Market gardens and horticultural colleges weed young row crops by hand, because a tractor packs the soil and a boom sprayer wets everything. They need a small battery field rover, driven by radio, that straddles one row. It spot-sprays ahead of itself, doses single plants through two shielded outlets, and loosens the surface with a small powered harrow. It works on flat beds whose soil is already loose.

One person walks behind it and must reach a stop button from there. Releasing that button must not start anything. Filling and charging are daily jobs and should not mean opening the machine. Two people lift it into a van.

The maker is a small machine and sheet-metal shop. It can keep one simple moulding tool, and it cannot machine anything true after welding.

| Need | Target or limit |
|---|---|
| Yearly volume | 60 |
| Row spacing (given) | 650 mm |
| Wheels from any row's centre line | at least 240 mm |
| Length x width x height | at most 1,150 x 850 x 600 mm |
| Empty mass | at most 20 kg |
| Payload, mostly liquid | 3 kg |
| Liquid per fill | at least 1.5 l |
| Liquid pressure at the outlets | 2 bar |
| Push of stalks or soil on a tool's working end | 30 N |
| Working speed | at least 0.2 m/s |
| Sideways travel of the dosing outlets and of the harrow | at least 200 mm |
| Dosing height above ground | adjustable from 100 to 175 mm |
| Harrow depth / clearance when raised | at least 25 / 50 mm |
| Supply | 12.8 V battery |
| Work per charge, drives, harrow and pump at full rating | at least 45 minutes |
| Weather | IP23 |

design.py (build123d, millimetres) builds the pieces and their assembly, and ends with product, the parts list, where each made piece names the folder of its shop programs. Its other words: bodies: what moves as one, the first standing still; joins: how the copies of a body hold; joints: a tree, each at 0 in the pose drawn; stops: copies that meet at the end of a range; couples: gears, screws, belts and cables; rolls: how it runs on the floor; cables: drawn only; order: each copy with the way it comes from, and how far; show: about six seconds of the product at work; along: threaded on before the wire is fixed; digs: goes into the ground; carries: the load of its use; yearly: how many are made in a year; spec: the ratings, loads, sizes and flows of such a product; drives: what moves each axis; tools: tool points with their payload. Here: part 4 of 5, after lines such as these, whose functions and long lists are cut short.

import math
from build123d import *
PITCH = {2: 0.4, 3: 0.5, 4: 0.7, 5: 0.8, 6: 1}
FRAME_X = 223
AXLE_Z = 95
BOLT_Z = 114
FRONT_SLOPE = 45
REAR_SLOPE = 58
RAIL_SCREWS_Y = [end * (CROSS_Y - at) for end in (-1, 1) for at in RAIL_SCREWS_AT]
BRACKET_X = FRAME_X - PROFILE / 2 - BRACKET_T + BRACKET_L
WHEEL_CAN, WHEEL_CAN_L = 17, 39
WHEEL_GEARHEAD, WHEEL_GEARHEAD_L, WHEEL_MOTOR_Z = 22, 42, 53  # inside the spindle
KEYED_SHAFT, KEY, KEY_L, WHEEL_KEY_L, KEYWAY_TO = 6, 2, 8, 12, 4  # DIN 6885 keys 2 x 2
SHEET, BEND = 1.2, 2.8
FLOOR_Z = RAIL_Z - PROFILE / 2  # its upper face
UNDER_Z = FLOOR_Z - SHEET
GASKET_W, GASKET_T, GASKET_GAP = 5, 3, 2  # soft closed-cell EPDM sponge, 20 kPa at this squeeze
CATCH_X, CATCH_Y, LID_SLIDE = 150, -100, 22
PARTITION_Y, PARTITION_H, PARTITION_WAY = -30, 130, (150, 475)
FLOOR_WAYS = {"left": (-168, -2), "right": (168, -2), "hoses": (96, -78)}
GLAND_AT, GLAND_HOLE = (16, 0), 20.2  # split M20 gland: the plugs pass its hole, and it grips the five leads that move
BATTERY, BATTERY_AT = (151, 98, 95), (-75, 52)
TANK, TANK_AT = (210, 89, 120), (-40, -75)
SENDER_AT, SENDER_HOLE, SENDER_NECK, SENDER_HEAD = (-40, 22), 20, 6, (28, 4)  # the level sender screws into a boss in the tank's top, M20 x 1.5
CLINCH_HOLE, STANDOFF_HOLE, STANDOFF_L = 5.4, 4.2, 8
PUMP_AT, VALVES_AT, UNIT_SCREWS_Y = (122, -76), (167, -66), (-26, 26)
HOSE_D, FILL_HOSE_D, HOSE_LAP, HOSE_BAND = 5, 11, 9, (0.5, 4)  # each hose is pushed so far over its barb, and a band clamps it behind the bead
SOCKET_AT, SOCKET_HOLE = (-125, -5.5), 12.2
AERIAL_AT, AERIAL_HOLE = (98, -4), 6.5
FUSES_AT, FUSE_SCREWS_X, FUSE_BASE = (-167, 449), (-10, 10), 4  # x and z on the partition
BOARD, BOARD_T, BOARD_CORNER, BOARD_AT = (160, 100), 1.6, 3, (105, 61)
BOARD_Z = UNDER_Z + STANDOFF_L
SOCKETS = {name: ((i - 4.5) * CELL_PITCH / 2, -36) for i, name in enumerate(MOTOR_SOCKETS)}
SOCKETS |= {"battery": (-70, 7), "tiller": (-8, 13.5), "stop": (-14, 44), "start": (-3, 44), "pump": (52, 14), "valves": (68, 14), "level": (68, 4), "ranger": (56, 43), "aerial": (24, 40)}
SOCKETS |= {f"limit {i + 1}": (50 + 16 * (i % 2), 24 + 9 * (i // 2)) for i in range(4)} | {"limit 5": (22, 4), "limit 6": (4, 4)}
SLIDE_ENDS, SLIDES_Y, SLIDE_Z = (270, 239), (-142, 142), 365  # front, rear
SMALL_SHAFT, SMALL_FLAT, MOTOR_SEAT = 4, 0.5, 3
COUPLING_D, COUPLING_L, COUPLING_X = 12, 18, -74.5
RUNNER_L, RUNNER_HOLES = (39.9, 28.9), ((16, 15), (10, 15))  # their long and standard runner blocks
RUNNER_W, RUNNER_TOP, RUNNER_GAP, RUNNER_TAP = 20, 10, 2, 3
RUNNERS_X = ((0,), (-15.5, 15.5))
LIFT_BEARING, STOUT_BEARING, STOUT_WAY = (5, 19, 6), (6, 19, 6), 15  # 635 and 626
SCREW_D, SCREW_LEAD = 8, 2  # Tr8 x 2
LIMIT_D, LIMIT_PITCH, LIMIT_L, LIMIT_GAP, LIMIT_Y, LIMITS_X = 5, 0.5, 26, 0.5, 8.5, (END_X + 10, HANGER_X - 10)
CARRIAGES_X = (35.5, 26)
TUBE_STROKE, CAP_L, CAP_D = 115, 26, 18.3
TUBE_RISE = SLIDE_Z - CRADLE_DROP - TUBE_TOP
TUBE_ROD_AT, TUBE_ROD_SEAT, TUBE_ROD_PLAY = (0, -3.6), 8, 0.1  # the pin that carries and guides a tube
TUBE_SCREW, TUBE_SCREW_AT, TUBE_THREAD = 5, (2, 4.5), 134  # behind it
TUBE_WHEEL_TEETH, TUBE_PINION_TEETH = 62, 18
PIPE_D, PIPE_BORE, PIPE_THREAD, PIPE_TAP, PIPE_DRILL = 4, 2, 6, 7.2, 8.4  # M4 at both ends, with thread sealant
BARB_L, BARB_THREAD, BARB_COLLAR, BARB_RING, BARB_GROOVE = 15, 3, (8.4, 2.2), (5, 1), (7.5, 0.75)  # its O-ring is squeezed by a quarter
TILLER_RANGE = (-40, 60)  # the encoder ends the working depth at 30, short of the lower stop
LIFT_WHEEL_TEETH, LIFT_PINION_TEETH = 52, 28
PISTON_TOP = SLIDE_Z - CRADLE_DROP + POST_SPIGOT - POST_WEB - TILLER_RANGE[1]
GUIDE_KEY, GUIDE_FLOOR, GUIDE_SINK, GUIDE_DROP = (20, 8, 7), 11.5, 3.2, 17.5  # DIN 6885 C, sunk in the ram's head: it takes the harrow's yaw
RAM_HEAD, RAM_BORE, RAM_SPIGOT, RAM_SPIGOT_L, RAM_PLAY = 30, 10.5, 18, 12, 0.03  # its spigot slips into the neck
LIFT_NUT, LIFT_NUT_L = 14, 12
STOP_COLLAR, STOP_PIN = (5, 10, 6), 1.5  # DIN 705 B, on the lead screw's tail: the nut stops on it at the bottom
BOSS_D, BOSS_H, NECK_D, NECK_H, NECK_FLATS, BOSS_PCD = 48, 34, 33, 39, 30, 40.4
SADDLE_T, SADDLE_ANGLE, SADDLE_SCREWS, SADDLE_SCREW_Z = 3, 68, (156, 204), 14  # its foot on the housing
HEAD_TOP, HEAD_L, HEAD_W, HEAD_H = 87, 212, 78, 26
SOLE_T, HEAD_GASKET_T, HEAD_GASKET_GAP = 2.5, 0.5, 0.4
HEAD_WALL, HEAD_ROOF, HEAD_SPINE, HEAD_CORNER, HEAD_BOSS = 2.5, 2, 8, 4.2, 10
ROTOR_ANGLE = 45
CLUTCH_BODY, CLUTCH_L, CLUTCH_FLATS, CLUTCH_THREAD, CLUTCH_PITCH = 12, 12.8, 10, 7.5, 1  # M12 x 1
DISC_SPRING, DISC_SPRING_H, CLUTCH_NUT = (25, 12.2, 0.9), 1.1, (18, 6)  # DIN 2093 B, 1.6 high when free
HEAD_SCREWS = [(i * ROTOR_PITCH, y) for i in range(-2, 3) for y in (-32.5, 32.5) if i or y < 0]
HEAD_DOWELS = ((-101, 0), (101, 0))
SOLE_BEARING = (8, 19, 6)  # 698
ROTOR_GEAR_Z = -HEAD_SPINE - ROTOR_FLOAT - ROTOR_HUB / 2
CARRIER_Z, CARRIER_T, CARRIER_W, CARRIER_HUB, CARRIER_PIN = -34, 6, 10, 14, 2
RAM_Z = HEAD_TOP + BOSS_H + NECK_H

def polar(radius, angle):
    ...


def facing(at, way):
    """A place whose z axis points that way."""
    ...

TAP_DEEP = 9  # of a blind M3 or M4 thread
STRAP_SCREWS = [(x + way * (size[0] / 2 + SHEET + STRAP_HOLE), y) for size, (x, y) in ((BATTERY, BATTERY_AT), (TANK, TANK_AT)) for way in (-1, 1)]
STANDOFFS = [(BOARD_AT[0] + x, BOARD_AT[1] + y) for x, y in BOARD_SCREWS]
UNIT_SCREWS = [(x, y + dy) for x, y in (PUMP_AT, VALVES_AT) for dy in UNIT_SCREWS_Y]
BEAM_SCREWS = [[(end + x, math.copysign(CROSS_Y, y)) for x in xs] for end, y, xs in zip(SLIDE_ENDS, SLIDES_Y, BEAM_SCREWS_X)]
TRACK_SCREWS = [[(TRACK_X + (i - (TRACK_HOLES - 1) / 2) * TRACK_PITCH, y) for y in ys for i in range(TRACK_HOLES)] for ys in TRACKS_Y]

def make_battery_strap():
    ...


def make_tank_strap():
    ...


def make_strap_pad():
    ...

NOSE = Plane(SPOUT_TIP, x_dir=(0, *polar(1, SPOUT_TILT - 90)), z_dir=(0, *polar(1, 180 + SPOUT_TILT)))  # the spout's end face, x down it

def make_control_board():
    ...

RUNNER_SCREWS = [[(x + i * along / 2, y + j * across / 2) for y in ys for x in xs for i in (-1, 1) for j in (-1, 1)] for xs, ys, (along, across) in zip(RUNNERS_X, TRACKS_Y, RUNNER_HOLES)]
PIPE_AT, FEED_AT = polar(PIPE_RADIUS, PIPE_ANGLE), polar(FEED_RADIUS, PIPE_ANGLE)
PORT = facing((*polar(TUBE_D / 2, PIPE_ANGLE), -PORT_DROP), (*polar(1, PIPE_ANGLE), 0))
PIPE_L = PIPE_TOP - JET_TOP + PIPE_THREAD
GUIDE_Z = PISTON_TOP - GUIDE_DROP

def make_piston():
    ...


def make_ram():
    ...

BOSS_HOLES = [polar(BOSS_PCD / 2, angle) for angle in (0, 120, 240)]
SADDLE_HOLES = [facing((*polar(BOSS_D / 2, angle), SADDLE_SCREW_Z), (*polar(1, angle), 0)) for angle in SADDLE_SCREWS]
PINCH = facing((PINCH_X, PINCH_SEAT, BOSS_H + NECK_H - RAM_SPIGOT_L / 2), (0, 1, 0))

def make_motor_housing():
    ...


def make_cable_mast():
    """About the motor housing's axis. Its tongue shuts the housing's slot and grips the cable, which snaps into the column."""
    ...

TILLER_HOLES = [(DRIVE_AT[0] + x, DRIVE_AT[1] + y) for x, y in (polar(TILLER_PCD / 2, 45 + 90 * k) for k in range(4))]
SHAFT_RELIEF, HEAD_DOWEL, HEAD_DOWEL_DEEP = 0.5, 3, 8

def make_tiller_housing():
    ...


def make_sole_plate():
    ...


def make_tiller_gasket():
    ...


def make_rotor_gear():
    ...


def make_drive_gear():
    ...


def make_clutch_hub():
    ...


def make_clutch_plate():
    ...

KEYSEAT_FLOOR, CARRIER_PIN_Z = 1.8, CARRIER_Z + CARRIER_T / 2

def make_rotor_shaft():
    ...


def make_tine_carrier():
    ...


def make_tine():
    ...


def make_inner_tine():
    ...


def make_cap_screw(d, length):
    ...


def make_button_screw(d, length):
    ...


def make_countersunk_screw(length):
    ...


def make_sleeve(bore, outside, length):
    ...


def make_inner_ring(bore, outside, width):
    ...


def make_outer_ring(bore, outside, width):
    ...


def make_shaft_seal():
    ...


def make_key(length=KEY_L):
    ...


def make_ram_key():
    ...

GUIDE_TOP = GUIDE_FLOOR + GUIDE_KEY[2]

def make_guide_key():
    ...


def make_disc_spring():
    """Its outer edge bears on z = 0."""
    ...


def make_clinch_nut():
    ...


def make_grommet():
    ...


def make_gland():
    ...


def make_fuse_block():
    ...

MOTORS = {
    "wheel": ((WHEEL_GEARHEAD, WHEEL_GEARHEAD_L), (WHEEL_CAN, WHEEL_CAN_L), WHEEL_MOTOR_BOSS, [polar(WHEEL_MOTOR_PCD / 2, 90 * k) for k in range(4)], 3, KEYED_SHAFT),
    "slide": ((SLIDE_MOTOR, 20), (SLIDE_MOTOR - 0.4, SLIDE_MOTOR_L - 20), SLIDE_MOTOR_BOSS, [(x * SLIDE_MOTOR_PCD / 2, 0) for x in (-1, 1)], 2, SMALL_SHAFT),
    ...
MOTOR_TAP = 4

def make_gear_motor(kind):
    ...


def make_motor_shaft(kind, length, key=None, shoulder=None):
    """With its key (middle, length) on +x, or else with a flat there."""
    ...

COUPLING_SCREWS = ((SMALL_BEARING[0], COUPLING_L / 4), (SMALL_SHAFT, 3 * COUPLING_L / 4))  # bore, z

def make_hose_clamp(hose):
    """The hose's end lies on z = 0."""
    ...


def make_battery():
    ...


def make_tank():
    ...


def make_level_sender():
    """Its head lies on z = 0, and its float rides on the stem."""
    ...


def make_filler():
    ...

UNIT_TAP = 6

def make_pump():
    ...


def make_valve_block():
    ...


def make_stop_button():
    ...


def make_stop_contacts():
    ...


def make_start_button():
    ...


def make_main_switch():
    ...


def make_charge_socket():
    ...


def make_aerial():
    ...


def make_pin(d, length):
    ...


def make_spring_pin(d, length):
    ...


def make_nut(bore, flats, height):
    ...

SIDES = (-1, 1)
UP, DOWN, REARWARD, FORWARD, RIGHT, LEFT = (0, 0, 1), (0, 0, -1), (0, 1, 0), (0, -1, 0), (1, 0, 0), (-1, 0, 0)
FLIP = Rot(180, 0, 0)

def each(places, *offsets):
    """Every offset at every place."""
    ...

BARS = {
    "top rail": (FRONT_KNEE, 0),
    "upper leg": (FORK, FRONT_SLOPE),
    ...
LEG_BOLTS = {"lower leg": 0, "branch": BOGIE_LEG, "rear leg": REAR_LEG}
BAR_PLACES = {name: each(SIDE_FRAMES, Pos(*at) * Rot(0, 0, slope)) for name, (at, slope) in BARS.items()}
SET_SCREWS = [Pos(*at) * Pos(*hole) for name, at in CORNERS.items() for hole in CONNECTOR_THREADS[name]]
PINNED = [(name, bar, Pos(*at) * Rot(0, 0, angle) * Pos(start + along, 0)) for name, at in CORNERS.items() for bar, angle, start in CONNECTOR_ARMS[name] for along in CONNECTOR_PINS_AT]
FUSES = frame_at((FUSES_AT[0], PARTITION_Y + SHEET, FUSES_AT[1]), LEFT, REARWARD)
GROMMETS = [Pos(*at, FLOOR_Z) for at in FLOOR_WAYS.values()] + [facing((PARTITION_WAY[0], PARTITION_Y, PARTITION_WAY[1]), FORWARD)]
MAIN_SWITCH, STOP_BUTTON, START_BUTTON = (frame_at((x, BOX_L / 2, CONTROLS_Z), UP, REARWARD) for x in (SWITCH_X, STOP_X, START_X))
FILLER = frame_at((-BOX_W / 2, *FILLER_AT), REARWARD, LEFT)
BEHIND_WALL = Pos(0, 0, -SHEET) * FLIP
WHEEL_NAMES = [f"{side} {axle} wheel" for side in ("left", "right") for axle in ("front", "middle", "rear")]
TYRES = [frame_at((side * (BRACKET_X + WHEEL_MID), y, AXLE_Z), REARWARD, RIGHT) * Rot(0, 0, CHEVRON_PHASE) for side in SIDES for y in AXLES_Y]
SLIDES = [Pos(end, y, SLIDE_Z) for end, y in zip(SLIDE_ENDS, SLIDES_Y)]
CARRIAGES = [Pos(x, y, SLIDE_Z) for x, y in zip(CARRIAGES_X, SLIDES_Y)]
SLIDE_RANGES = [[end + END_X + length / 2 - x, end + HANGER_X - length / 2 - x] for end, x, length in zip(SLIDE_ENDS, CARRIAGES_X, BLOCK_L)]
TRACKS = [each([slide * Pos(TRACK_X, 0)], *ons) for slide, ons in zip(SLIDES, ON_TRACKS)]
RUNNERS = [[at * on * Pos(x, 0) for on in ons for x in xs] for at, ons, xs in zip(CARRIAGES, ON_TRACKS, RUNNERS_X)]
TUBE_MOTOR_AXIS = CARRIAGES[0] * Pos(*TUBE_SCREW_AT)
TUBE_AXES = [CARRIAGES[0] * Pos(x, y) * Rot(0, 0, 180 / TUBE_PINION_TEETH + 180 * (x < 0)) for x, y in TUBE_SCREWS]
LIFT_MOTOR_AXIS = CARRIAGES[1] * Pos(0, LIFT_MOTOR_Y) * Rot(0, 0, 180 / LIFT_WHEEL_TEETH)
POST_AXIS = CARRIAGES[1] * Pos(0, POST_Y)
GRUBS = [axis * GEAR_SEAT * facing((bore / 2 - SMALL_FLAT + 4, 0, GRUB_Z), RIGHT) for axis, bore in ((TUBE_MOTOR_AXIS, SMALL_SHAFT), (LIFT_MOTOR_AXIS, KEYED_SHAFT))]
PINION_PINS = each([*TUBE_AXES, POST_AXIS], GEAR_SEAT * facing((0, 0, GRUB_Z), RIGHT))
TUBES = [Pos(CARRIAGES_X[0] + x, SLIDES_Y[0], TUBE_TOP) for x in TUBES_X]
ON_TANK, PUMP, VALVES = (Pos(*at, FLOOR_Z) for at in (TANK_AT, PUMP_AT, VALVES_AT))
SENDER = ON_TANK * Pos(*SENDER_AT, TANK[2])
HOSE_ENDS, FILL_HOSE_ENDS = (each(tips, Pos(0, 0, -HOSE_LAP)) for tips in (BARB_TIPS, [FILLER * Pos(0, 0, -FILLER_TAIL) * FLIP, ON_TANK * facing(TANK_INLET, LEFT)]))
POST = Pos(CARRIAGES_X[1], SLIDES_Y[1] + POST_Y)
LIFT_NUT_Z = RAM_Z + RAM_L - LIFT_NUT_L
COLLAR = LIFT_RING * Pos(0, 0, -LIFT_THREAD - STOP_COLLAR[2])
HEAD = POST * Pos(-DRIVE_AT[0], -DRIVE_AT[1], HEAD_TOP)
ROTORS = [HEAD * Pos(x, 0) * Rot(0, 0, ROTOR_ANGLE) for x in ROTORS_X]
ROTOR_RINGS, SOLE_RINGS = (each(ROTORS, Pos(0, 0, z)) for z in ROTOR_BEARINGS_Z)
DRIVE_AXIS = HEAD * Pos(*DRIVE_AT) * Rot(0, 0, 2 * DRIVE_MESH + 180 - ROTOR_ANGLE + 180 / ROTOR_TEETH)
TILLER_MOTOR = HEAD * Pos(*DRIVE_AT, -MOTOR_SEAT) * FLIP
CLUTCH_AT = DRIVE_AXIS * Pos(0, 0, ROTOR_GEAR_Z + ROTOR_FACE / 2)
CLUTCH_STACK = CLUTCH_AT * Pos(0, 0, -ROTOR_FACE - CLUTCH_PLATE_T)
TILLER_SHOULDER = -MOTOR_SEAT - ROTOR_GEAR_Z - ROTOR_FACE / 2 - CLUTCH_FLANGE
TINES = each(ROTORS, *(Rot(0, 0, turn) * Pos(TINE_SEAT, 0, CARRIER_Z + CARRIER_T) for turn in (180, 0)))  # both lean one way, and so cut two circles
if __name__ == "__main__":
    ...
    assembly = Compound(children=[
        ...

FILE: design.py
        COLLAR * facing((0, 0, STOP_COLLAR[2] / 2), RIGHT) * make_spring_pin(STOP_PIN, STOP_COLLAR[1]),  # Stop collar pin-1
        POST * Pos(0, 0, LIFT_NUT_Z) * make_sleeve(SCREW_D, LIFT_NUT, LIFT_NUT_L),  # Lift nut-1
        POST * Pos(0, 0, PISTON_TOP) * make_piston(),  # Piston-1
        POST * Pos(0, 0, GUIDE_Z) * make_guide_key(),  # Guide key-1
        POST * facing((GUIDE_TOP - GUIDE_SINK, 0, GUIDE_Z), RIGHT) * make_cap_screw(3, 8),  # Guide key screw-1
        POST * Pos(0, 0, RAM_Z) * make_ram(),  # Ram-1
        POST * Pos(0, 0, RAM_Z - RAM_SPIGOT_L / 2) * make_ram_key(),  # Ram key-1
        POST * Pos(0, 0, HEAD_TOP) * PINCH * make_button_screw(4, 16),  # Pinch screw-1
        POST * Pos(0, 0, HEAD_TOP) * make_motor_housing(),  # Motor housing-1
        *([POST * Pos(x, y, HEAD_TOP + BOSS_H) for x, y in BOSS_HOLES] * make_cap_screw(3, 40)),  # Housing screw
        POST * Pos(0, 0, HEAD_TOP) * make_cable_mast(),  # Cable mast-1
        *([POST * Pos(0, 0, HEAD_TOP) * hole * Pos(0, 0, SADDLE_T) for hole in SADDLE_HOLES] * make_button_screw(3, 10)),  # Mast screw
        TILLER_MOTOR * make_gear_motor("tiller"),  # Tiller motor-1
        DRIVE_AXIS * Pos(0, 0, -MOTOR_SEAT) * FLIP * make_motor_shaft("tiller", 17, (11, KEY_L), TILLER_SHOULDER),  # Tiller motor shaft-1
        *([HEAD * facing((x, y, -HEAD_SPINE), DOWN) for x, y in TILLER_HOLES] * make_countersunk_screw(8)),  # Tiller motor screw
        HEAD * make_tiller_housing(),  # Tiller housing-1
        HEAD * Pos(0, 0, SOLE_T - HEAD_H) * make_tiller_gasket(),  # Tiller gasket-1
        HEAD * Pos(0, 0, -HEAD_H) * make_sole_plate(),  # Sole plate-1
        *([HEAD * facing((x, y, -HEAD_H), DOWN) for x, y in HEAD_SCREWS] * make_button_screw(3, 10)),  # Sole screw
        *([HEAD * Pos(x, y, -HEAD_H) for x, y in HEAD_DOWELS] * make_pin(HEAD_DOWEL, 10)),  # Sole dowel
        CLUTCH_AT * make_clutch_hub(),  # Clutch hub-1
        CLUTCH_AT * make_drive_gear(),  # Drive gear-1
        CLUTCH_STACK * make_clutch_plate(),  # Clutch plate-1
        CLUTCH_STACK * make_disc_spring(),  # Clutch spring-1
        CLUTCH_STACK * Pos(0, 0, -DISC_SPRING_H - CLUTCH_NUT[1]) * make_nut(CLUTCH_BODY, *CLUTCH_NUT),  # Clutch nut-1
        *(each(ROTORS, Pos(0, 0, ROTOR_GEAR_Z)) * make_rotor_gear()),  # Rotor gear
        *(ROTORS * make_rotor_shaft()),  # Rotor shaft
        *(each(ROTORS, Pos(0, 0, ROTOR_GEAR_Z)) * make_key()),  # Rotor key
        *(ROTOR_RINGS * make_inner_ring(*STOUT_BEARING)),  # Rotor bearing inner
        *(ROTOR_RINGS * make_outer_ring(*STOUT_BEARING)),  # Rotor bearing outer
        *(SOLE_RINGS * make_inner_ring(*SOLE_BEARING)),  # Sole bearing inner
        *(SOLE_RINGS * make_outer_ring(*SOLE_BEARING)),  # Sole bearing outer
        *(each(ROTORS, Pos(0, 0, -HEAD_H)) * make_shaft_seal()),  # Rotor seal
        *(each(ROTORS, Pos(0, 0, CARRIER_Z)) * make_tine_carrier()),  # Tine carrier
        *(each(ROTORS, facing((0, 0, CARRIER_PIN_Z), REARWARD)) * make_spring_pin(CARRIER_PIN, CARRIER_HUB)),  # Carrier pin
        *(TINES[::2] * make_tine()),  # Tine
        *(TINES[1::2] * make_inner_tine()),  # Inner tine
        *(each(TINES, facing((0, 0, -CARRIER_T / 2), REARWARD)) * make_spring_pin(CARRIER_PIN, CARRIER_W)),  # Tine pin
        Pos(*BATTERY_AT, FLOOR_Z) * make_battery(),  # Battery-1
        Pos(*BATTERY_AT, FLOOR_Z) * make_battery_strap(),  # Battery strap-1
        ON_TANK * make_tank(),  # Tank-1
        SENDER * make_level_sender(),  # Level sender-1
        ON_TANK * make_tank_strap(),  # Tank strap-1
        FILLER * make_filler(),  # Filler-1
        FILLER * BEHIND_WALL * make_nut(18, 22, 5),  # Filler nut-1
        *([Pos(*at, FLOOR_Z + size[2] + GASKET_GAP - GASKET_T) for size, at in ((BATTERY, BATTERY_AT), (TANK, TANK_AT))] * make_strap_pad()),  # Strap pad
        *([*(facing((x, y, UNDER_Z), DOWN) for x, y in STRAP_SCREWS), *(FUSES * Pos(x, 0, -SHEET) * FLIP for x in FUSE_SCREWS_X)] * make_clinch_nut()),  # Clinch nut
        FUSES * make_fuse_block(),  # Fuse block-1
        *([FUSES * Pos(x, 0, FUSE_BASE) for x in FUSE_SCREWS_X] * make_button_screw(4, 8)),  # Fuse block screw
        *([Pos(x, y, FLOOR_Z + SHEET) for x, y in STRAP_SCREWS] * make_button_screw(4, 6)),  # Strap screw
        PUMP * make_pump(),  # Pump-1
        VALVES * make_valve_block(),  # Valve block-1
        *(HOSE_ENDS * make_hose_clamp(HOSE_D)),  # Hose clamp
        *(FILL_HOSE_ENDS * make_hose_clamp(FILL_HOSE_D)),  # Fill hose clamp
        *([facing((x, y, UNDER_Z), DOWN) for x, y in UNIT_SCREWS] * make_button_screw(4, 6)),  # Unit screw
        *([Pos(x, y, UNDER_Z) for x, y in STANDOFFS] * make_sleeve(3, STANDOFF_HOLE, STANDOFF_L)),  # Standoff
        Pos(*BOARD_AT, BOARD_Z) * make_control_board(),  # Control board-1
        *([Pos(x, y, BOARD_Z + BOARD_T) for x, y in STANDOFFS] * make_button_screw(3, 6)),  # Board screw
        *(GROMMETS * make_grommet()),  # Grommet
        STOP_BUTTON * make_stop_button(),  # Stop button-1
        STOP_BUTTON * BEHIND_WALL * make_sleeve(22, 29, 6),  # Stop button nut-1
        STOP_BUTTON * make_stop_contacts(),  # Stop button contacts-1
        START_BUTTON * make_start_button(),  # Start button-1
        START_BUTTON * BEHIND_WALL * make_nut(16, 18, 3),  # Start button nut-1
        facing((*GLAND_AT, UNDER_Z), DOWN) * make_gland(),  # Cable gland-1
        Pos(*GLAND_AT, FLOOR_Z) * make_nut(20, 24, 5),  # Cable gland nut-1
        MAIN_SWITCH * make_main_switch(),  # Main switch-1
        facing((*SOCKET_AT, UNDER_Z), DOWN) * make_charge_socket(),  # Charge socket-1
        Pos(*SOCKET_AT, FLOOR_Z) * make_nut(12, 14, 4),  # Charge socket nut-1
        facing((*AERIAL_AT, UNDER_Z), DOWN) * make_aerial(),  # Aerial-1
        Pos(*AERIAL_AT, FLOOR_Z) * make_nut(6.35, 8, 2),  # Aerial nut-1
    ])


def one(name, k=0):
    return f"{name}-{k + 1}"


def some(name, count, k=0):
    """The k-th set of so many copies."""
    return [one(name, k * count + i) for i in range(count)]


def share(name, spots, k):
    """The copies that belong to the k-th slide, where each slide has its own list of spots."""
    return [one(name, sum(map(len, spots[:k])) + i) for i in range(len(spots[k]))]


def xyz(point):
    return [round(c, 3) for c in Vector(point.position if isinstance(point, Location) else point)]


# Pieces

BARE, YELLOW, BRIGHT_YELLOW, MAROON, CHARCOAL = "aluminium", "#f0f05f paint", "#f2f21e paint", "#1c0206 paint", "#353535 plastic"
MADE = [
    ("aluminium 6063-T6", BARE, "Top rail, Upper leg, Lower leg, Branch, Rear leg, Cross member, Member block, Lid rib, Tube"),
    ("aluminium 6061-T6", BARE, "Front beam, Rear beam, End plate, Bearing hanger, Motor tray, Front carriage, Rear carriage, Front cradle, Rear cradle, Rail spacer, Spout plate"),
    ("aluminium 6061-T6", "#353535 paint", "Spindle, Hub"),
    ("aluminium 6061-T6", MAROON, "Post, Motor housing, Tiller housing, Sole plate"),
    ("aluminium 6061-T6", BRIGHT_YELLOW, "Ram"),
    ("aluminium 6061-T6", YELLOW, "Lid catch"),
    ("aluminium 5052-H32", YELLOW, "Floor, Side wall, Filler wall, Front wall, Rear wall, Partition, Lid"),
    ("aluminium 5052-H32", BARE, "Battery strap, Tank strap, Member shim"),
    ("aluminium 7075-T6", BARE, "Motor bracket, Drive plate, Tube wheel, Lift wheel"),
    ("brass C360", "brass", "Tube pinion, Lift pinion, Jet"),
    ("stainless steel 304", "stainless steel", "Feed pipe"),
    ("structural steel S355", "zinc steel", "Fork connector, Front knee connector, Rear knee connector, Tine carrier"),
    ("stainless steel 420", "stainless steel", "Rotor shaft"),
    ("steel C45", "blackened steel", "Rotor gear, Drive gear"),
    ("phosphor bronze", "bronze", "Clutch hub, Clutch plate"),
    ("alloy steel 42CrMo4", BRIGHT_YELLOW, "Tine, Inner tine"),
    ("acetal (POM)", "white plastic", "Tube cap, Piston"),
    ("PA6", CHARCOAL, "Rim"),
    ("PA12", CHARCOAL, "Wheel disc"),
    ("PA12", YELLOW, "Spout"),
    ("PA12", MAROON, "Post shroud, Cable mast"),
    ("rubber NBR", "black rubber", "Tiller gasket, Piston wiper"),
    ("foam", "dark grey foam", "Lid gasket, Partition flap, Strap pad"),
    ("FR4", "green plastic", "Control board"),
]
# Stainless A2. Every thread in metal goes in with medium-strength locker, but for those of the lid, straps and sensors.
FASTENERS = {
    "ISO4762 M2x6": "Slide motor screw, Tube motor screw", "ISO4762 M3x6": "Track screw, Wheel motor screw", "ISO4762 M3x10": "Nut screw", "ISO4762 M3x12": "Wheel screw, Post screw, Home sensor screw",
    "ISO4762 M3x16": "Runner screw", "ISO4762 M3x40": "Housing screw", "ISO4762 M3x60": "Spindle screw", "ISO4762 M3x8": "Guide key screw", "ISO7380 M3x6": "Board screw, Lift motor screw",
    "ISO7380 M3x10": "Sole screw, Mast screw", "ISO7380 M4x6": "Strap screw, Unit screw", "ISO7380 M4x8": "Fuse block screw, Lead clip screw", "ISO7380 M4x12": "Cradle screw, Lid screw",
    "ISO7380 M4x16": "Pinch screw", "ISO7380 M5x8": "Rod screw", "ISO7380 M5x10": "Bracket screw, Beam screw", "ISO7380 M5x16": "Rail screw", "ISO7380 M6x35": "Frame screw", "ISO10642 M3x8": "Tiller motor screw", "ISO10642 M3x10": "Plate screw",
    "ISO4026 M3x4": "Gear screw, Coupling screw, Drive plate screw", "ISO4026 M5x8": "Connector screw", "ISO4032 M4": "Hose clip nut", "ISO4035 M5x0.5": "Sensor nut", "ISO4035 M12x1": "Clutch nut",
    "TAPPING 2.9x13": "Spout screw, Shroud screw", "ISO2338 3x10": "Sole dowel",
}
STANDARD = {
    "CLINCH M4": "Clinch nut", "STANDOFF M3x8": "Standoff", "STUD M4x10": "Hose clip stud", "BEARING 695": "Slide bearing inner, Slide bearing outer",
    "ORING 5x1": "Barb seal", "BEARING 626": "Rotor bearing inner, Rotor bearing outer", "BEARING 698": "Sole bearing inner, Sole bearing outer",
}


def thread(d, start, end, pitch=None, male=False, at=(0, 0)):
    return {"male": male, "d": d, "pitch": pitch or PITCH[d], "from": [*at, start], "to": [*at, end]}


def unit(name, material, finish, grams, *threads, **more):
    return {"bought": name, "material": material, "finish": finish, "grams": grams, **({"threads": list(threads)} if threads else {}), **more}


def steel(name, grams, *threads, **more):
    return unit(name, "steel C45", "steel", grams, *threads, **more)


def stainless(name, grams, *threads, **more):
    return unit(name, "stainless steel 304", "stainless steel", grams, *threads, **more)


def gear_motor(piece, kind, name, grams):
    holes, d, shaft = MOTORS[kind][3:]
    return {piece: unit(name, "mild steel S235", BRIGHT_YELLOW, grams, *(thread(d, 0, -MOTOR_TAP, at=at) for at in holes)), f"{piece} shaft": steel(name, 5 if shaft > SMALL_SHAFT else 2)}

def track_set(k, grams):
    (rail, runner), (along, across) = TRACK_PIECES[k], RUNNER_HOLES[k]
    threads = [thread(3, RUNNER_TOP, RUNNER_TOP - RUNNER_TAP, at=(x * along / 2, y * across / 2)) for x in SIDES for y in SIDES]
    return {rail: unit(TRACK_SETS[k], "stainless steel 420", "stainless steel", 114), runner: unit(TRACK_SETS[k], "stainless steel 420", "stainless steel", grams, *threads)}


def spring_pin(size, grams):
    return unit(f"slotted spring pin ISO 8752 {size}", "stainless spring steel 301", "stainless steel", grams, flexible=True)


WHEEL_BEARING_NAME, LIFT_BEARING_NAME = "sealed ball bearing 6807-2RS, 35 x 47 x 7", "sealed ball bearing 635-2RS, 5 x 19 x 6"
SLIDE_SET, LIFT_SET = "lead screw Tr8 x 2 with flanged bronze nut, ends turned to 5", "lead screw Tr8 x 2 with round bronze nut, ends turned to 5 and cross-drilled"
TRACK_SETS = ("profile rail and carriage miniature 9, long, 300 long, 2.55 kN, stainless", "profile rail and carriage miniature 9, 300 long, with two blocks of 1.86 kN, stainless")
TRACK_PIECES = (("Front track", "Front runner"), ("Track", "Runner"))
STOP_SET = "mushroom stop button for a 22.3 hole, head 40, twist to release, with two NC contact blocks"
TYRE_SET = "one-piece model truck tyre 190 x 96 with chevron lugs, beads for a 109 seat and a foam ring"
TANK_SET = "2 l tank with cap, strainer, hose barbs on outlet and dip pipe, overflow standpipe 16, and reed level sender 10 to 180 ohm"
UNIT_THREADS = [thread(4, 0, UNIT_TAP, at=(0, y)) for y in UNIT_SCREWS_Y]
BOUGHT = {
    **gear_motor("Wheel motor", "wheel", "planetary gear motor 22 mm with a four-stage high-torque gearhead, 12 V 15 W, 2 A peak, 480:1, 24 rpm, 3.0 N m, Hall encoder, lead from the tail", 145),
    **gear_motor("Slide motor", "slide", "planetary gear motor 19 mm, 12 V 5 W, 1.5 A peak, 19:1, 450 rpm, 0.08 N m, Hall encoder", 62),
    **gear_motor("Tube motor", "tube", "planetary gear motor 16 mm, 12 V 8 W, 1.5 A peak, 84:1, 120 rpm, 0.4 N m, Hall encoder", 50),
    **gear_motor("Lift motor", "lift", "planetary gear motor 22 mm, 12 V 14 W, 2 A peak, 72:1, 120 rpm, 0.7 N m, Hall encoder", 95),
    **gear_motor("Tiller motor", "tiller", "brushless planetary gear motor 32 mm with its own reversing driver, 12 V 55 W, 6 A peak, 51:1, 250 rpm, 1.5 N m", 230),
    **{name: steel("T-slot nut for profile, slot 6, M5, drop-in with ball, steel", 6.4, thread(5, 0.9, -5)) for name in ("Rail nut", "Leg nut", "Beam nut")},
    "Tyre": unit(TYRE_SET, "rubber NR", "#4a4a45 rubber", 280),
    "Tyre foam": unit(TYRE_SET, "foam", "dark grey foam", 55),
    "Wheel bearing inner": steel(WHEEL_BEARING_NAME, 11),
    "Wheel bearing outer": steel(WHEEL_BEARING_NAME, 16),
    "Lift bearing inner": steel(LIFT_BEARING_NAME, 2.4),
    "Lift bearing outer": steel(LIFT_BEARING_NAME, 6.1),
    "Circlip": unit("shaft snap ring SW 35 x 1.5, groove 33.9 x 1.6", "spring steel", "blackened steel", 3, flexible=True),
    "Guide rod": unit("hardened and ground stainless shaft 8 h6 x 334.5", "stainless steel 420", "stainless steel", 130),
    "Tube rod": unit("hardened and ground stainless shaft 8 h6 x 149, one end tapped M5", "stainless steel 420", "stainless steel", 57, thread(5, 0, TAP_DEEP + 1)),
    "Wave washer": unit("bearing preload wave washer 10.4 x 12.8 x 0.2, free height 1.5", "spring steel", "blackened steel", 0.1, flexible=True),
    **track_set(0, 26),
    **track_set(1, 16),
    "Coupling": unit("beam coupling 12 x 18, bores 4 and 5", "aluminium 7075-T6", BARE, 5, *({**thread(3, 0, 0), "from": [bore / 2, 0, z], "to": [COUPLING_D / 2, 0, z]} for bore, z in COUPLING_SCREWS)),
    "Slide screw": stainless(SLIDE_SET, 96.5),
    "Slide nut": unit(SLIDE_SET, "phosphor bronze", "bronze", 12),
    "Lift screw": stainless(LIFT_SET, 40),
    "Lift nut": unit(LIFT_SET, "phosphor bronze", "bronze", 10),
    "Tube screw": stainless("lead screw M5 x 134, journal 4, cross-drilled", 19, thread(TUBE_SCREW, 0, -TUBE_THREAD, male=True)),
    "Carriage bush": steel("short linear ball bush LM8SUU 8 x 15 x 17", 11),
    "Tube bush": unit("flanged sintered bush 4 x 6 x 8, flange 8 x 1", "sintered bronze", "bronze", 1),
    "Limit sensor": stainless("inductive sensor M5 x 0.5, factor 1 for aluminium, 10 to 30 V, NPN, 1 mm", 4, thread(LIMIT_D, 0, LIMIT_L - 3, LIMIT_PITCH, True)),
    "Home sensor": unit("flat inductive sensor 23 x 8 x 7.4, factor 1 for aluminium, 10 to 30 V, NPN, 2.5 mm", "ABS", "black plastic", 3),
    "Connector pin": unit("slotted spring pin ISO 8752 5 x 20, stainless", "stainless spring steel 301", "stainless steel", 1.82),
    "Bracket dowel": spring_pin("2 x 6", 0.1),
    **{name: spring_pin("1.5 x 10", 0.1) for name in ("Tube pinion pin", "Stop collar pin")},
    "Tine pin": spring_pin("2 x 10", 0.15),
    **{name: spring_pin("2 x 14", 0.2) for name in ("Lift pinion pin", "Carrier pin")},
    "Lead clip": unit("nylon P-clip for 3 mm, M4", "PA6", "black plastic", 0.6, flexible=True),
    "Hose clip": unit("nylon P-clip for 10 mm, M4", "PA6", "black plastic", 1, flexible=True),
    "Rotor key": steel("round-ended key 2 x 2 x 8", 0.24),
    "Ram key": steel("round-ended key 4 x 4 x 10", 1.15),
    "Guide key": steel("parallel key DIN6885 C 8 x 7 x 20, counterbored for M3, steel C45", 7.1),
    "Stop collar": stainless("set collar DIN 705 B 5 x 10 x 6, cross-drilled", 2.7),
    "Clutch spring": unit("disc spring DIN 2093 B, 25 x 12.2 x 0.9, 862 N, free height 1.6", "spring steel", "blackened steel", 2.64),
    "Rotor seal": unit("radial shaft seal 8 x 14 x 3, NBR", "rubber NBR", "black rubber", 0.5),
    "Hose barb": unit("hose barb M5 for 3 mm bore, with a groove for its O-ring", "brass C360", "brass", 2.5, thread(5, 0, -BARB_THREAD, male=True)),
    "Hose clamp": stainless("stepless hose clamp for a 5 mm hose, band 4 x 0.5", 0.27),
    "Fill hose clamp": stainless("stepless hose clamp for an 11 mm hose, band 4 x 0.5", 0.57),
    "Nozzle": unit("flat fan nozzle insert 8 mm, 0.4 l/min at 2 bar, with hose barb", "brass C360", "brass", 4),
    "Range sensor": unit("time-of-flight range sensor 12 mm, 3.3 V, IP67", "ABS", "black plastic", 4),
    "Battery": unit("LiFePO4 battery 12.8 V 12 Ah with BMS protection, thermistor and F2 tabs, 20 A", "ABS", "black plastic", 1400),
    "Tank": unit(TANK_SET, "HDPE", "white plastic", 205, thread(SENDER_HOLE, TANK[2], TANK[2] - SENDER_NECK, 1.5, at=SENDER_AT)),
    "Level sender": unit(TANK_SET, "PP", "black plastic", 16, thread(SENDER_HOLE, 0, -SENDER_NECK, 1.5, True)),
    "Filler": unit("self-sealing bulkhead hose coupling M18 x 1.5 for 8 mm bore, with dust cap", "PP", "black plastic", 12, thread(18, -0.5, -12, 1.5, True)),
    "Filler nut": unit("panel nut M18 x 1.5", "PP", "black plastic", 1, thread(18, 0, 5, 1.5)),
    "Pump": unit("diaphragm pump 12 V 6 W, 0.6 l/min, with a bypass adjustable from 2 to 3 bar, set to 2.8 bar", "PP", "black plastic", 110, *UNIT_THREADS),
    "Valve block": unit("block of three solenoid valves 2/2, 12 V 2 W each, 3 bar", "PP", "dark grey plastic", 120, *UNIT_THREADS),
    "Grommet": unit("slit rubber grommet for a 16 mm hole, 16 x 12, 1.2 mm panel", "rubber EPDM", "black rubber", 1.4),
    "Cable gland": unit("cable gland M20 x 1.5, nylon, split, with a slit five-hole seal", "PA6", "black plastic", 10, thread(20, 0, -8, 1.5, True)),
    "Cable gland nut": unit("locknut M20 x 1.5, nylon", "PA6", "black plastic", 1.6, thread(20, 0, 5, 1.5)),
    "Fuse block": unit("fuse block for two blade fuses, 20 A and 5 A, 32 V, with lid and 6.3 mm tabs", "PA6", "black plastic", 35),
    "Stop button": unit(STOP_SET, "PA6", "red plastic", 28, thread(22, -0.5, -13, 1.5, True)),
    "Stop button contacts": unit(STOP_SET, "PA6", "grey plastic", 28),
    "Stop button nut": unit("panel nut M22 x 1.5", "PA6", "grey plastic", 4, thread(22, 0, 6, 1.5)),
    "Start button": unit("momentary push button, hole 16, one NO contact, 3 A, IP65", "stainless steel 304", "stainless steel", 16, thread(16, -0.5, -15, 1, True)),
    "Start button nut": unit("panel nut M16 x 1", "brass C360", "nickel", 2, thread(16, 0, 3, 1)),
    "Main switch": unit("round rocker switch, hole 23, on-off, 20 A at 12 V DC", "PA6", "black plastic", 7),
    "Charge socket": unit("DC barrel socket, panel 5.5 x 2.5, M12, 24 V 5 A", "PA6", "black plastic", 4, thread(12, -0.5, -10, 1, True)),
    "Charge socket nut": unit("panel nut M12 x 1", "brass C360", "nickel", 2, thread(12, 0, 4, 1)),
    "Aerial": unit("stub aerial 2.4 GHz on an SMA bulkhead", "TPE", "black plastic", 7, thread(6.35, -0.5, -9, 0.706, True)),
    "Aerial nut": unit("SMA panel nut 1/4-36", "brass C360", "brass", 0.4, thread(6.35, 0, 2, 0.706)),
}
PIECES = {name: {"folder": name.lower().replace(" ", "_"), "material": material, "finish": finish} for material, finish, names in MADE for name in names.split(", ")}
PIECES |= {name: {"bought": size, "material": "stainless steel 304", "finish": "stainless steel"} for size, names in FASTENERS.items() for name in names.split(", ")}
PIECES |= {name: {"bought": size} for size, names in STANDARD.items() for name in names.split(", ")} | BOUGHT
PIECES["Feed pipe"]["threads"] = [thread(PIPE_D, end, end + way * PIPE_THREAD, male=True) for end, way in ((0, -1), (-PIPE_L, 1))]
PIECES["Barb seal"] |= {"material": "rubber FKM", "finish": "black rubber"}
PIECES["Tube cap"]["threads"] = [thread(PIPE_D, -CAP_L, PIPE_TAP - CAP_L, at=xyz(PIPE_AT)[:2])]
PIECES["Jet"]["threads"] = [thread(PIPE_D, 0, -PIPE_TAP)]
PIECES["Clutch hub"]["threads"] = [thread(CLUTCH_BODY, -CLUTCH_L, CLUTCH_THREAD - CLUTCH_L, CLUTCH_PITCH, True)]

# Bodies, joints and drives

BODIES, JOINTS, JOINS, COUPLES, STOPS, DRIVES = {"frame": []}, [], [], [], [], []


def body(name, copies, on, at, axis, joint=None, travel=None):
    """A body with its hinge, or with its slide if it has a travel."""
    BODIES[name] = copies
    JOINTS.append({"name": joint or name, "type": "slide" if travel else "hinge", "on": on, "moves": name, "at": xyz(at), "axis": list(axis), **({"range": list(travel)} if travel else {})})


def join(how, firsts, seconds):
    """Copy by copy, or all the firsts to one second."""
    JOINS.extend([a, b, how] for a, b in zip(firsts, [seconds] * len(firsts) if isinstance(seconds, str) else seconds))


def couple(follows, drive, ratio, first, second, **more):
    COUPLES.append({"follows": follows, "drive": drive, "ratio": ratio, "between": [first, second], **more})


def drive(joint, motor, k, rated, peak, speed):
    DRIVES.append({"joint": joint, "by": [one(motor, k), one(f"{motor} shaft", k)], "rated": rated, "peak": peak, "speed": speed})


def stops(joint, travel, *pairs):
    STOPS.extend({"joint": joint, "at": at, "between": list(pair)} for at, pair in zip(travel, pairs))


for k, name in enumerate(WHEEL_NAMES):
    body(name, [*(one(piece, k) for piece in ("Wheel motor shaft", "Hub", "Drive plate", "Drive plate screw", "Rim", "Wheel disc", "Tyre", "Tyre foam")), *some("Wheel bearing outer", 2, k), *some("Wheel screw", 4, k)], "frame", TYRES[k], RIGHT)
    drive(name, "Wheel motor", k, 3.0, 4.3, 144)
    join("press", some("Wheel bearing outer", 2, k), one("Hub", k))  # the inner rings stand still and slide on, between shoulder and circlip
join("press", some("Bracket dowel", 6), some("Motor bracket", 6))
join("snap", some("Circlip", 6), some("Spindle", 6))
join("snap", some("Wheel disc", 6), some("Rim", 6))
join("glue", some("Tyre", 6), some("Rim", 6))  # each bead in its seat

CARRIED = (
    ["Front carriage-1", "Front runner-1", *some("Carriage bush", 2), *(one(piece) for piece in ("Front cradle", "Tube motor", "Home sensor", "Home sensor screw", "Lead clip", "Lead clip screw")), *(copy for piece in ("Tube motor screw", "Tube bush", "Tube rod", "Rod screw") for copy in some(piece, 2))],
    ["Rear carriage-1", *some("Runner", 4), *(one(piece) for piece in ("Rear cradle", "Lift motor", "Post", "Lift bearing outer", "Post shroud", "Shroud screw", "Piston wiper")), *some("Lift motor screw", 2), *some("Post screw", 4), "Limit sensor-5", *some("Sensor nut", 2, 2)],
)
for k, end in enumerate(("front", "rear")):
    fastened = [one("Slide nut", k), *share("Runner screw", RUNNER_SCREWS, k), *(copy for piece in ("Nut screw", "Cradle screw") for copy in some(piece, 2, k))]
    body(f"{end} carriage", CARRIED[k] + fastened, "frame", CARRIAGES[k], RIGHT, f"{end} slide", SLIDE_RANGES[k])
    body(f"{end} screw", [one("Slide screw", k), one("Coupling", k), one("Slide motor shaft", k), *some("Coupling screw", 2, k), *some("Slide bearing inner", 2, k)], "frame", SLIDES[k], RIGHT)
    couple(f"{end} screw", f"{end} slide", -360 / SCREW_LEAD, one("Slide screw", k), one("Slide nut", k), unit=True)
    drive(f"{end} slide", "Slide motor", k, 50, 100, 15)
    stops(f"{end} slide", SLIDE_RANGES[k], (CARRIED[k][0], one("End plate", k)), (CARRIED[k][0], one("Bearing hanger", k)))
    join("press", some("Slide bearing inner", 2, k), one("Slide screw", k))  # the journals come turned to k5
    join("press", [one("Slide bearing outer", 2 * k + 1)], one("Bearing hanger", k))
join("glue", some("Carriage bush", 2), "Front carriage-1")

TUBE_RANGE, TUBE_RATIO = (TUBE_RISE - TUBE_STROKE, TUBE_RISE), TUBE_WHEEL_TEETH / TUBE_PINION_TEETH
body("tube motor", ["Tube motor shaft-1", "Tube wheel-1", "Gear screw-1"], "front carriage", TUBE_MOTOR_AXIS, UP)
for k, (side, joint) in enumerate((("left", "tube lift"), ("right", "right tube lift"))):
    body(f"{side} tube", [one(piece, k) for piece in ("Tube", "Tube cap", "Feed pipe", "Jet", "Hose barb", "Barb seal", "Hose clamp")], "front carriage", TUBES[k] * Pos(*TUBE_ROD_AT, -CAP_L / 2), UP, joint, TUBE_RANGE)
    body(f"{side} tube screw", [one(piece, k) for piece in ("Tube screw", "Tube pinion", "Tube pinion pin")], "front carriage", TUBE_AXES[k], UP)
    stops(joint, TUBE_RANGE, (one("Tube cap", k), one("Rod screw", k)), (one("Tube", k), "Front cradle-1"))
couple("left tube screw", "tube lift", -360 / PITCH[TUBE_SCREW], "Tube screw-1", "Tube cap-1")
couple("tube motor", "left tube screw", -1 / TUBE_RATIO, "Tube wheel-1", "Tube pinion-1")
couple("right tube screw", "tube motor", -TUBE_RATIO, "Tube pinion-2", "Tube wheel-1")
couple("right tube lift", "right tube screw", -PITCH[TUBE_SCREW] / 360, "Tube cap-2", "Tube screw-2")
drive("tube lift", "Tube motor", 0, 50, 80, 5.5)
join("press", some("Tube bush", 2) + some("Tube rod", 2), "Front cradle-1")
join("press", some("Tube cap", 2) + some("Tube pinion pin", 2) * 2, some("Tube", 2) + some("Tube screw", 2) + some("Tube pinion", 2))

HEAD_COPIES = [*(one(piece) for piece in ("Lift nut", "Piston", "Guide key", "Guide key screw", "Ram", "Ram key", "Pinch screw", "Motor housing", "Cable mast", "Tiller motor", "Tiller housing", "Tiller gasket", "Sole plate")), *some("Housing screw", 3), *some("Mast screw", 2)]
HEAD_COPIES += [*some("Sole screw", len(HEAD_SCREWS)), *some("Sole dowel", 2), *(copy for piece in ("Tiller motor screw", "Rotor bearing outer", "Sole bearing outer", "Rotor seal") for copy in some(piece, 4))]
body("tiller", HEAD_COPIES, "rear carriage", POST * Pos(0, 0, PISTON_TOP), UP, "tiller lift", TILLER_RANGE)
body("lift screw", ["Lift screw-1", "Lift pinion-1", "Lift pinion pin-1", "Lift bearing inner-1", "Stop collar-1", "Stop collar pin-1"], "rear carriage", POST_AXIS, UP)
body("lift motor", ["Lift motor shaft-1", "Lift wheel-1", "Gear screw-2"], "rear carriage", LIFT_MOTOR_AXIS, UP)
couple("lift screw", "tiller lift", -360 / SCREW_LEAD, "Lift screw-1", "Lift nut-1", unit=True)
couple("lift motor", "lift screw", -LIFT_PINION_TEETH / LIFT_WHEEL_TEETH, "Lift wheel-1", "Lift pinion-1")
drive("tiller lift", "Lift motor", 0, 350, 500, 7.4)
stops("tiller lift", TILLER_RANGE, ("Lift nut-1", "Stop collar-1"), ("Piston-1", "Post-1"))
join("press", ["Lift bearing outer-1", "Lift nut-1"], ["Rear cradle-1", "Ram-1"])  # the inner ring slips on, between shoulder and pinion
join("press", ["Lift pinion pin-1", "Stop collar pin-1"] * 2, ["Lift screw-1", "Lift screw-1", "Lift pinion-1", "Stop collar-1"])
join("clamp", ["Post shroud-1", "Motor housing-1"], ["Post-1", "Ram-1"])
body("tiller drive", [one(piece) for piece in ("Tiller motor shaft", "Clutch hub", "Drive gear", "Clutch plate", "Clutch spring", "Clutch nut")], "tiller", DRIVE_AXIS, UP, "rotors")
drive("rotors", "Tiller motor", 0, 1.5, 2, 1500)  # the clutch slips under the motor's peak of 2.2
join("glue", ["Clutch hub-1"], "Tiller motor shaft-1")  # it slips over the key, in retaining compound
join("press", some("Sole dowel", 2) + some("Rotor bearing outer", 4), "Tiller housing-1")
join("press", some("Rotor seal", 4) + some("Sole bearing outer", 4), "Sole plate-1")
for k, driver in ((2, 4), (3, 2), (1, 2), (0, 1)):
    body(f"rotor {k + 1}", [*(one(piece, k) for piece in ("Rotor gear", "Rotor shaft", "Rotor key", "Rotor bearing inner", "Sole bearing inner", "Tine carrier", "Carrier pin", "Tine", "Inner tine")), *some("Tine pin", 2, k)], "tiller", ROTORS[k], UP)
    couple(f"rotor {k + 1}", f"rotor {driver + 1}" if driver < 4 else "rotors", -1, one("Rotor gear", k), one("Rotor gear", driver) if driver < 4 else "Drive gear-1")
ALL_TINES = [one(piece, k) for k in range(4) for piece in ("Tine", "Inner tine")]
join("press", some("Carrier pin", 4) + some("Tine pin", 8), some("Rotor shaft", 4) + ALL_TINES)

for k in range(2):
    for pin, (corner, bar, _) in zip(some("Connector pin", len(PINNED), k), PINNED):
        join("press", [pin] * 3, [one(bar.capitalize(), k), *some(f"{corner.capitalize()} connector", 2, k)])

SIDE_PANELS = ["Filler wall-1", "Side wall-1"]
join("weld", [*SIDE_PANELS, "Front wall-1", "Rear wall-1", "Partition-1"], "Floor-1")
join("weld", SIDE_PANELS * 2, ["Front wall-1"] * 2 + ["Rear wall-1"] * 2)
join("weld", SIDE_PANELS, "Partition-1")
join("glue", ["Partition flap-1"], "Partition-1")
join("weld", some("Lid catch", 4), "Lid-1")
join("glue", [*some("Lid rib", 4), "Lid gasket-1"], "Lid-1")
join("glue", ["Nozzle-1", "Range sensor-1", "Spout plate-1"], ["Spout-1", "Spout-1", "Front wall-1"])  # nozzle and sensor in silicone, so that they can be pushed out
join("glue", some("Strap pad", 2), ["Battery strap-1", "Tank strap-1"])
join("press", [*some("Clinch nut", 4), *some("Standoff", len(STANDOFFS)), "Hose clip stud-1"], "Floor-1")
join("press", some("Clinch nut", 2, 2), "Partition-1")
join("snap", [*some("Grommet", 4), "Main switch-1"], ["Floor-1"] * 3 + ["Partition-1", "Rear wall-1"])

# Order of assembly


def put(copies, way=None, travel=40):
    return {"put": [copies] if isinstance(copies, str) else copies, **({"from": xyz(way), "travel": travel} if way else {})}


def bring(copies, *moves):
    """By several straight moves, counted from its place outward."""
    return {"put": [copies] if isinstance(copies, str) else copies, "path": [xyz(move) for move in moves]}


def group(name, steps, way, travel=40):
    return [{"group": name, "steps": steps}, put(f"@{name}", way, travel)]


def rings(name, *numbers):
    return [one(f"{name} {part}", k) for k in numbers for part in ("inner", "outer")]


def side_frame_steps(k):
    up_leg, down_leg, down_branch, up_branch, down_rear = ((0, *polar(1, angle)) for angle in (FRONT_SLOPE, 180 + FRONT_SLOPE, -FRONT_SLOPE, 180 - FRONT_SLOPE, -REAR_SLOPE))
    return [
        put(one("Branch", k)), put(some("Fork connector", 2, k), up_branch, 70), put(one("Lower leg", k), down_leg, 70), put(one("Upper leg", k), up_leg, 70),
        put(some("Front knee connector", 2, k), up_leg, 80), put(one("Top rail", k), REARWARD, 70), put(some("Rail nut", len(RAIL_SCREWS_Y), k), REARWARD, 320),
        put(some("Rear knee connector", 2, k), REARWARD, 80), put(one("Rear leg", k), down_rear, 70),
        put(some("Connector screw", len(SET_SCREWS), 2 * k), LEFT), put(some("Connector screw", len(SET_SCREWS), 2 * k + 1), RIGHT), put(some("Connector pin", len(PINNED), k), LEFT),
        *(put(one("Leg nut", 3 * k + i), way) for i, way in enumerate((down_leg, down_branch, down_rear))),
    ]


def wheel_drive_steps(k):
    out = Vector(SIDES[k // 3], 0, 0)
    hub = [put(one("Hub", k)), put(rings("Wheel bearing", 2 * k), -out), put(rings("Wheel bearing", 2 * k + 1), out)]
    steps = [
        put(one("Spindle", k)), put([one("Wheel motor", k), one("Wheel motor shaft", k)], -out, 90), put(some("Wheel motor screw", 4, k), out),
        put(one("Motor bracket", k), -out), put(some("Spindle screw", 4, k), out, 80), put(one("Bracket dowel", k), -out),
        *group(f"hub {k + 1}", hub, out, 70), put(one("Circlip", k), out), put(one("Drive plate", k), out), put(one("Drive plate screw", k), (0, -out.X, 0)),
    ]
    return [{"group": f"wheel drive {k + 1}", "steps": steps}, bring(f"@wheel drive {k + 1}", -2.2 * out, (0, 0, -70)), put(one("Bracket screw", k), -out)]


def wheel_steps(k):
    out = Vector(SIDES[k // 3], 0, 0)
    steps = [put([one("Tyre", k), one("Tyre foam", k)]), put(one("Rim", k), out, 110)]
    return [*group(f"wheel {k + 1}", steps, out, 60), put(some("Wheel screw", 4, k), out, 80), put(one("Wheel disc", k), out)]


def track_steps(k):
    """The runner blocks are pushed along for the screws that they cover."""
    (rail, runner), reach, screws = TRACK_PIECES[k], max(RUNNERS_X[k]) + RUNNER_L[k] / 2 + 5, share("Track screw", TRACK_SCREWS, k)
    covered = [screw for screw, (x, _) in zip(screws, TRACK_SCREWS[k]) if abs(SLIDE_ENDS[k] + x - CARRIAGES_X[k]) < reach]
    steps = [put(("Front beam-1", "Rear beam-1")[k]), *(put([one(rail, i), *some(runner, len(RUNNERS_X[k]), i)], DOWN) for i in range(len(TRACKS[k]))), put([screw for screw in screws if screw not in covered], DOWN)]
    return group(f"beam {k + 1}", [*steps, put(covered, DOWN) | {"aside": {copy: [-2 * reach, 0, 0] for copy in some(runner, len(RUNNERS[k]))}}], UP)


def slide_steps(k):
    hanger = [put(one("Bearing hanger", k)), put(rings("Slide bearing", 2 * k + 1), LEFT)]
    carriage = [put(CARRIED[k][0]), *([] if k else [put("Carriage bush-1", LEFT), put("Carriage bush-2", RIGHT)])]
    carriage += [put([one("Slide screw", k), one("Slide nut", k)], RIGHT, 240), put(some("Nut screw", 2, k), RIGHT), *group(f"hanger {k + 1}", hanger, RIGHT), put(rings("Slide bearing", 2 * k), LEFT)]
    steps = [put(one("Motor tray", k)), put([one("Slide motor", k), one("Slide motor shaft", k)], UP), put(some("Slide motor screw", 2, k), LEFT), put(one("Coupling", k), LEFT)]
    steps += [*([] if k else [put("Guide rod-1", LEFT)]), *group(f"carriage {k + 1}", carriage, LEFT, 340)]
    steps += [*group(f"end plate {k + 1}", [put(one("End plate", k)), put(one("Wave washer", k), RIGHT)], LEFT), put(some("Coupling screw", 2, k), DOWN)]
    steps += [*track_steps(k), put(some("Plate screw", 6, k), UP), put(share("Runner screw", RUNNER_SCREWS, k), DOWN)]
    return [*group(f"slide {k + 1}", steps, DOWN, 60), put(share("Beam screw", BEAM_SCREWS, k), DOWN, 60)]


def lift_motor_steps(motor):
    return [put([one(motor), one(f"{motor} shaft")], DOWN), put(some(f"{motor} screw", 2), UP, 60)]


def gear_steps(gear, k):
    """The set screw goes into the hub first, and is tightened on its flat once the gear is on."""
    return group(gear.lower(), [put(gear), put(one("Gear screw", k), Plane(GRUBS[k]).z_dir)], UP, 60)


def pinion_steps(pinion, k, place):
    return [put(one(pinion, k), UP, 60), put(one(f"{pinion} pin", k), Plane(place).z_dir, 30)]


def cradle_steps(name, k, steps):
    return [*group(name, steps, DOWN, 60), put(one("Cradle screw", 2 * k), FORWARD), put(one("Cradle screw", 2 * k + 1), REARWARD)]


def tube_steps(k):
    steps = [put(one("Tube cap", k)), put(one("Feed pipe", k), DOWN), put(one("Jet", k), DOWN), put(one("Tube", k), DOWN, 140), *(put(one(piece, k), Plane(PORT).z_dir) for piece in ("Barb seal", "Hose barb", "Hose clamp")), put(one("Tube screw", k), UP, 130)]
    return [*group(f"tube {k + 1}", steps, DOWN, 160), put(one("Rod screw", k), DOWN), *pinion_steps("Tube pinion", k, PINION_PINS[k])]


def rotor_steps(k):
    return group(f"rotor {k + 1}", [put(one("Rotor shaft", k)), put(one("Rotor key", k), polar(1, ROTOR_ANGLE)), put(one("Rotor gear", k), UP)], DOWN)


def carrier_steps(k):
    across = polar(1, ROTOR_ANGLE + 90)
    steps = [put(one("Tine carrier", k)), put([one("Tine", k), one("Inner tine", k)], DOWN), put(some("Tine pin", 2, k), across, 16)]
    return [*group(f"tines {k + 1}", steps, DOWN), put(one("Carrier pin", k), across, 16)]


TUBE_UNIT = [put("Front cradle-1"), put(some("Tube bush", 2), UP, 60), put(some("Tube rod", 2), DOWN), *lift_motor_steps("Tube motor"), put(["Home sensor-1", "Lead clip-1"], DOWN), put(["Home sensor screw-1", "Lead clip screw-1"], DOWN)]
TUBE_UNIT += [*tube_steps(0), *tube_steps(1), *gear_steps("Tube wheel-1", 0)]
SOLE = [put("Sole plate-1"), put(rings("Sole bearing", *range(4)), UP), put(some("Rotor seal", 4), DOWN)]
LIFT_SCREW = [put(["Lift screw-1", "Lift nut-1"]), put("Stop collar-1", DOWN), put("Stop collar pin-1", RIGHT)]
RAM = [put("Ram-1"), *group("lift screw", LIFT_SCREW, UP, 70), put("Piston-1", UP, 180)]
CLUTCH = [put("Clutch hub-1"), *(put(one(piece), DOWN) for piece in ("Drive gear", "Clutch plate", "Clutch spring", "Clutch nut"))]
TILLER_HEAD = [
    put("Tiller housing-1"), put(rings("Rotor bearing", *range(4)), DOWN), put(some("Sole dowel", 2), DOWN), put(["Tiller motor-1", "Tiller motor shaft-1"], UP), put(some("Tiller motor screw", 4), DOWN),
    *group("clutch", CLUTCH, DOWN), *(step for k in range(4) for step in rotor_steps(k)), put("Tiller gasket-1", DOWN), *group("sole", SOLE, DOWN), put(some("Sole screw", len(HEAD_SCREWS)), DOWN),
    *(step for k in range(4) for step in carrier_steps(k)), put("Motor housing-1", UP, 80), put(some("Housing screw", 3), UP, 90),
    put("Cable mast-1", LEFT), *(put(one("Mast screw", k), Plane(hole).z_dir) for k, hole in enumerate(SADDLE_HOLES)),
]
TILLER_UNIT = [put("Rear cradle-1"), put(rings("Lift bearing", 0), DOWN), *lift_motor_steps("Lift motor"), put("Post-1", DOWN, 80), put(some("Post screw", 4), DOWN, 160), *group("ram", RAM, DOWN, 170), put("Guide key-1", RIGHT), put("Guide key screw-1", RIGHT)]
TILLER_UNIT += [*pinion_steps("Lift pinion", 0, PINION_PINS[2]), *gear_steps("Lift wheel-1", 1), *group("shroud", [put("Post shroud-1"), put("Piston wiper-1", UP, 140), put("Sensor nut-6", UP, 20)], DOWN, 180), put("Shroud screw-1", LEFT)]
TILLER_UNIT += [put("Limit sensor-5", RIGHT), put("Sensor nut-5", RIGHT), put("Ram key-1", RIGHT), *group("tiller head", TILLER_HEAD, DOWN, 160), put("Pinch screw-1", REARWARD)]
OUT_OF_BOX = (0, 0, 170)

ORDER = [put("Floor-1"), put(some("Clinch nut", 4) + some("Standoff", len(STANDOFFS)), DOWN), put("Hose clip stud-1", UP), *group("partition", [put("Partition-1"), put(some("Clinch nut", 2, 2), FORWARD)], UP)]
ORDER += [put("Filler wall-1", LEFT), put("Side wall-1", RIGHT), put("Front wall-1", FORWARD), put("Rear wall-1", REARWARD), bring("Spout plate-1", (0, 22, 0), OUT_OF_BOX)]
ORDER += [bring(one("Member block", 2 * k + i), (0, 0, 10), (-25 * side, 0, 0), OUT_OF_BOX) for k in range(2) for i, side in enumerate(SIDES)]
for k in range(2):
    ORDER += group(f"member {k + 1}", [put(one("Cross member", k)), put(share("Beam nut", BEAM_SCREWS, k), RIGHT, 380)], UP, 170)
ORDER += [put(some("Member shim", 4), UP, 170)]
for k, side in enumerate(SIDES):
    out = Vector(side, 0, 0)
    ORDER += [put(some("Frame screw", 2, k), out, 50), put(some("Rail spacer", 2, k), out), *group(f"side frame {k + 1}", side_frame_steps(k), out, 60), bring(some("Rail screw", len(RAIL_SCREWS_Y), k), -40 * out, OUT_OF_BOX)]
ORDER += [step for k in range(6) for step in wheel_drive_steps(k)]
ORDER += [*slide_steps(0), *slide_steps(1), put(some("Limit sensor", 4), UP, 170), put(some("Sensor nut", 4), UP, 170), put("Hose clip-1", DOWN), put("Hose clip nut-1", DOWN)]
ORDER += [*group("spout", [put("Spout-1"), put(["Nozzle-1", "Hose clamp-3", "Range sensor-1"], NOSE.z_dir)], FORWARD), bring(some("Spout screw", 2), (0, 30, 0), OUT_OF_BOX)]
ORDER += [put(some("Grommet", 3), UP, 170), bring("Grommet-4", (0, -15, 0), OUT_OF_BOX), put("Fuse block-1", UP, 100), bring(some("Fuse block screw", 2), (0, 40, 0), OUT_OF_BOX)]
ORDER += [put(["Charge socket-1", "Aerial-1", "Cable gland-1"], DOWN, 60), put(["Charge socket nut-1", "Aerial nut-1", "Cable gland nut-1"], UP, 170), put(["Filler-1", "Fill hose clamp-1"], LEFT, 60), bring("Filler nut-1", (35, 0, 0), OUT_OF_BOX)]
ORDER += [put(["Main switch-1", "Stop button-1", "Start button-1"], REARWARD), bring(["Stop button nut-1", "Start button nut-1"], (0, -40, 0), OUT_OF_BOX), bring("Stop button contacts-1", (0, -20, 0), OUT_OF_BOX)]
ORDER += [put(["Pump-1", "Valve block-1", *some("Hose clamp", 9)[3:], "Control board-1"], UP, 170), put(some("Unit screw", 4), DOWN), put(some("Board screw", len(STANDOFFS)), UP, 170), put("Battery-1", UP, 170), put(["Tank-1", "Level sender-1", "Hose clamp-10", "Fill hose clamp-2"], UP, 170)]
for k, strap_name in enumerate(("Battery strap", "Tank strap")):
    ORDER += group(strap_name.lower(), [put(one(strap_name)), put(one("Strap pad", k), DOWN, 130)], UP, 170)
ORDER += [put(some("Strap screw", 4), UP, 170), *cradle_steps("tube unit", 0, TUBE_UNIT), *cradle_steps("tiller unit", 1, TILLER_UNIT), *(step for k in range(6) for step in wheel_steps(k))]
LID = [put("Lid-1"), put(some("Lid catch", 4) + some("Lid rib", 4), DOWN), bring("Lid gasket-1", (0, 0, -0.5), (0, 10, 0), (0, 0, -30))]
ORDER += [put("Partition flap-1", UP), {"group": "lid", "steps": LID}, bring("@lid", (0, -LID_SLIDE, 0), (0, 0, 40)), put(some("Lid screw", 2), REARWARD)]

# Cables and hoses. Rubber cord holds them in the legs' slots, and a tie behind each grommet takes their pull

CABLE_D, WIRE_D, SENSOR_LEAD_D, CABLE_BEND = 3.2, 2.8, 2.4, 3.4
CABLES = []


def cable(d, corners, *bodies, finish="black rubber"):
    """Straight runs, bent round each corner. The first corners ride on these bodies, the others on the frame."""
    points, on = [Vector(xyz(corner)) for corner in corners], [*bodies, *["frame"] * len(corners)]
    ways = [(b - a).normalized() for a, b in zip(points, points[1:])]
    through = [[on[0], xyz(points[0]), xyz(ways[0])]]
    for riding, corner, before, after in zip(on[1:], points[1:], ways, ways[1:]):
        back = CABLE_BEND * d * math.tan(math.radians(before.get_angle(after)) / 2)
        through += [[riding, xyz(corner - before * back), xyz(before)], [riding, xyz(corner + after * back), xyz(after)]][: 2 if back else 1]
    CABLES.append({"d": d, "finish": finish, "through": [*through, ["frame", xyz(points[-1]), xyz(ways[-1])]]})


def down_to(socket, height):
    x, y = (a + b for a, b in zip(BOARD_AT, SOCKETS[socket]))
    return [(x, y, height), (x, y, BOARD_Z + BOARD_T + 7)]


def up_through(way, angle, low, high, off=3.3):
    x, y = (a + b for a, b in zip(FLOOR_WAYS.get(way, GLAND_AT), polar(off, angle)))
    return [(x, y, low), (x, y, high)]


def through_partition(angle):
    x, z = (a + b for a, b in zip(PARTITION_WAY, polar(3.3, angle)))
    return [(x, PARTITION_Y - 22, z), (x, PARTITION_Y + 22, z)]


def in_slot(k, name, along, off, outboard=0):
    return BAR_PLACES[name][k] * Pos(along, off, SIDES[k] * outboard)


def from_wheel(k, name):
    """Out of the motor's tail, on the side away from the leg, and under that leg."""
    along, off = polar(BOLT_Z - AXLE_Z, -90 - BARS[name][1])
    tail = BRACKET_X + WHEEL_MOTOR_Z - WHEEL_GEARHEAD_L - WHEEL_CAN_L - FRAME_X
    return [in_slot(k, name, LEG_BOLTS[name] + along, off - WHEEL_CAN / 2 + 3, outboard) for outboard in (tail, 0)]


DEEP, SHALLOW, BESIDE, UNDER_FLOOR = 6.5, 10.4, 17, 365  # from a profile's axis; the height at which cables turn up
ROUND_FORK = [(62, -DEEP, 0), (42, -BESIDE, 0), (20, -BESIDE, -BESIDE)]  # the front lead passes the branch on its inboard side
ROUND_BRANCH = [(16, -BESIDE, 0), (32, -BESIDE, BESIDE), (52, BESIDE, BESIDE), (68, BESIDE, 0), (92, DEEP, 0)]  # the middle lead climbs to the branch's upper slot
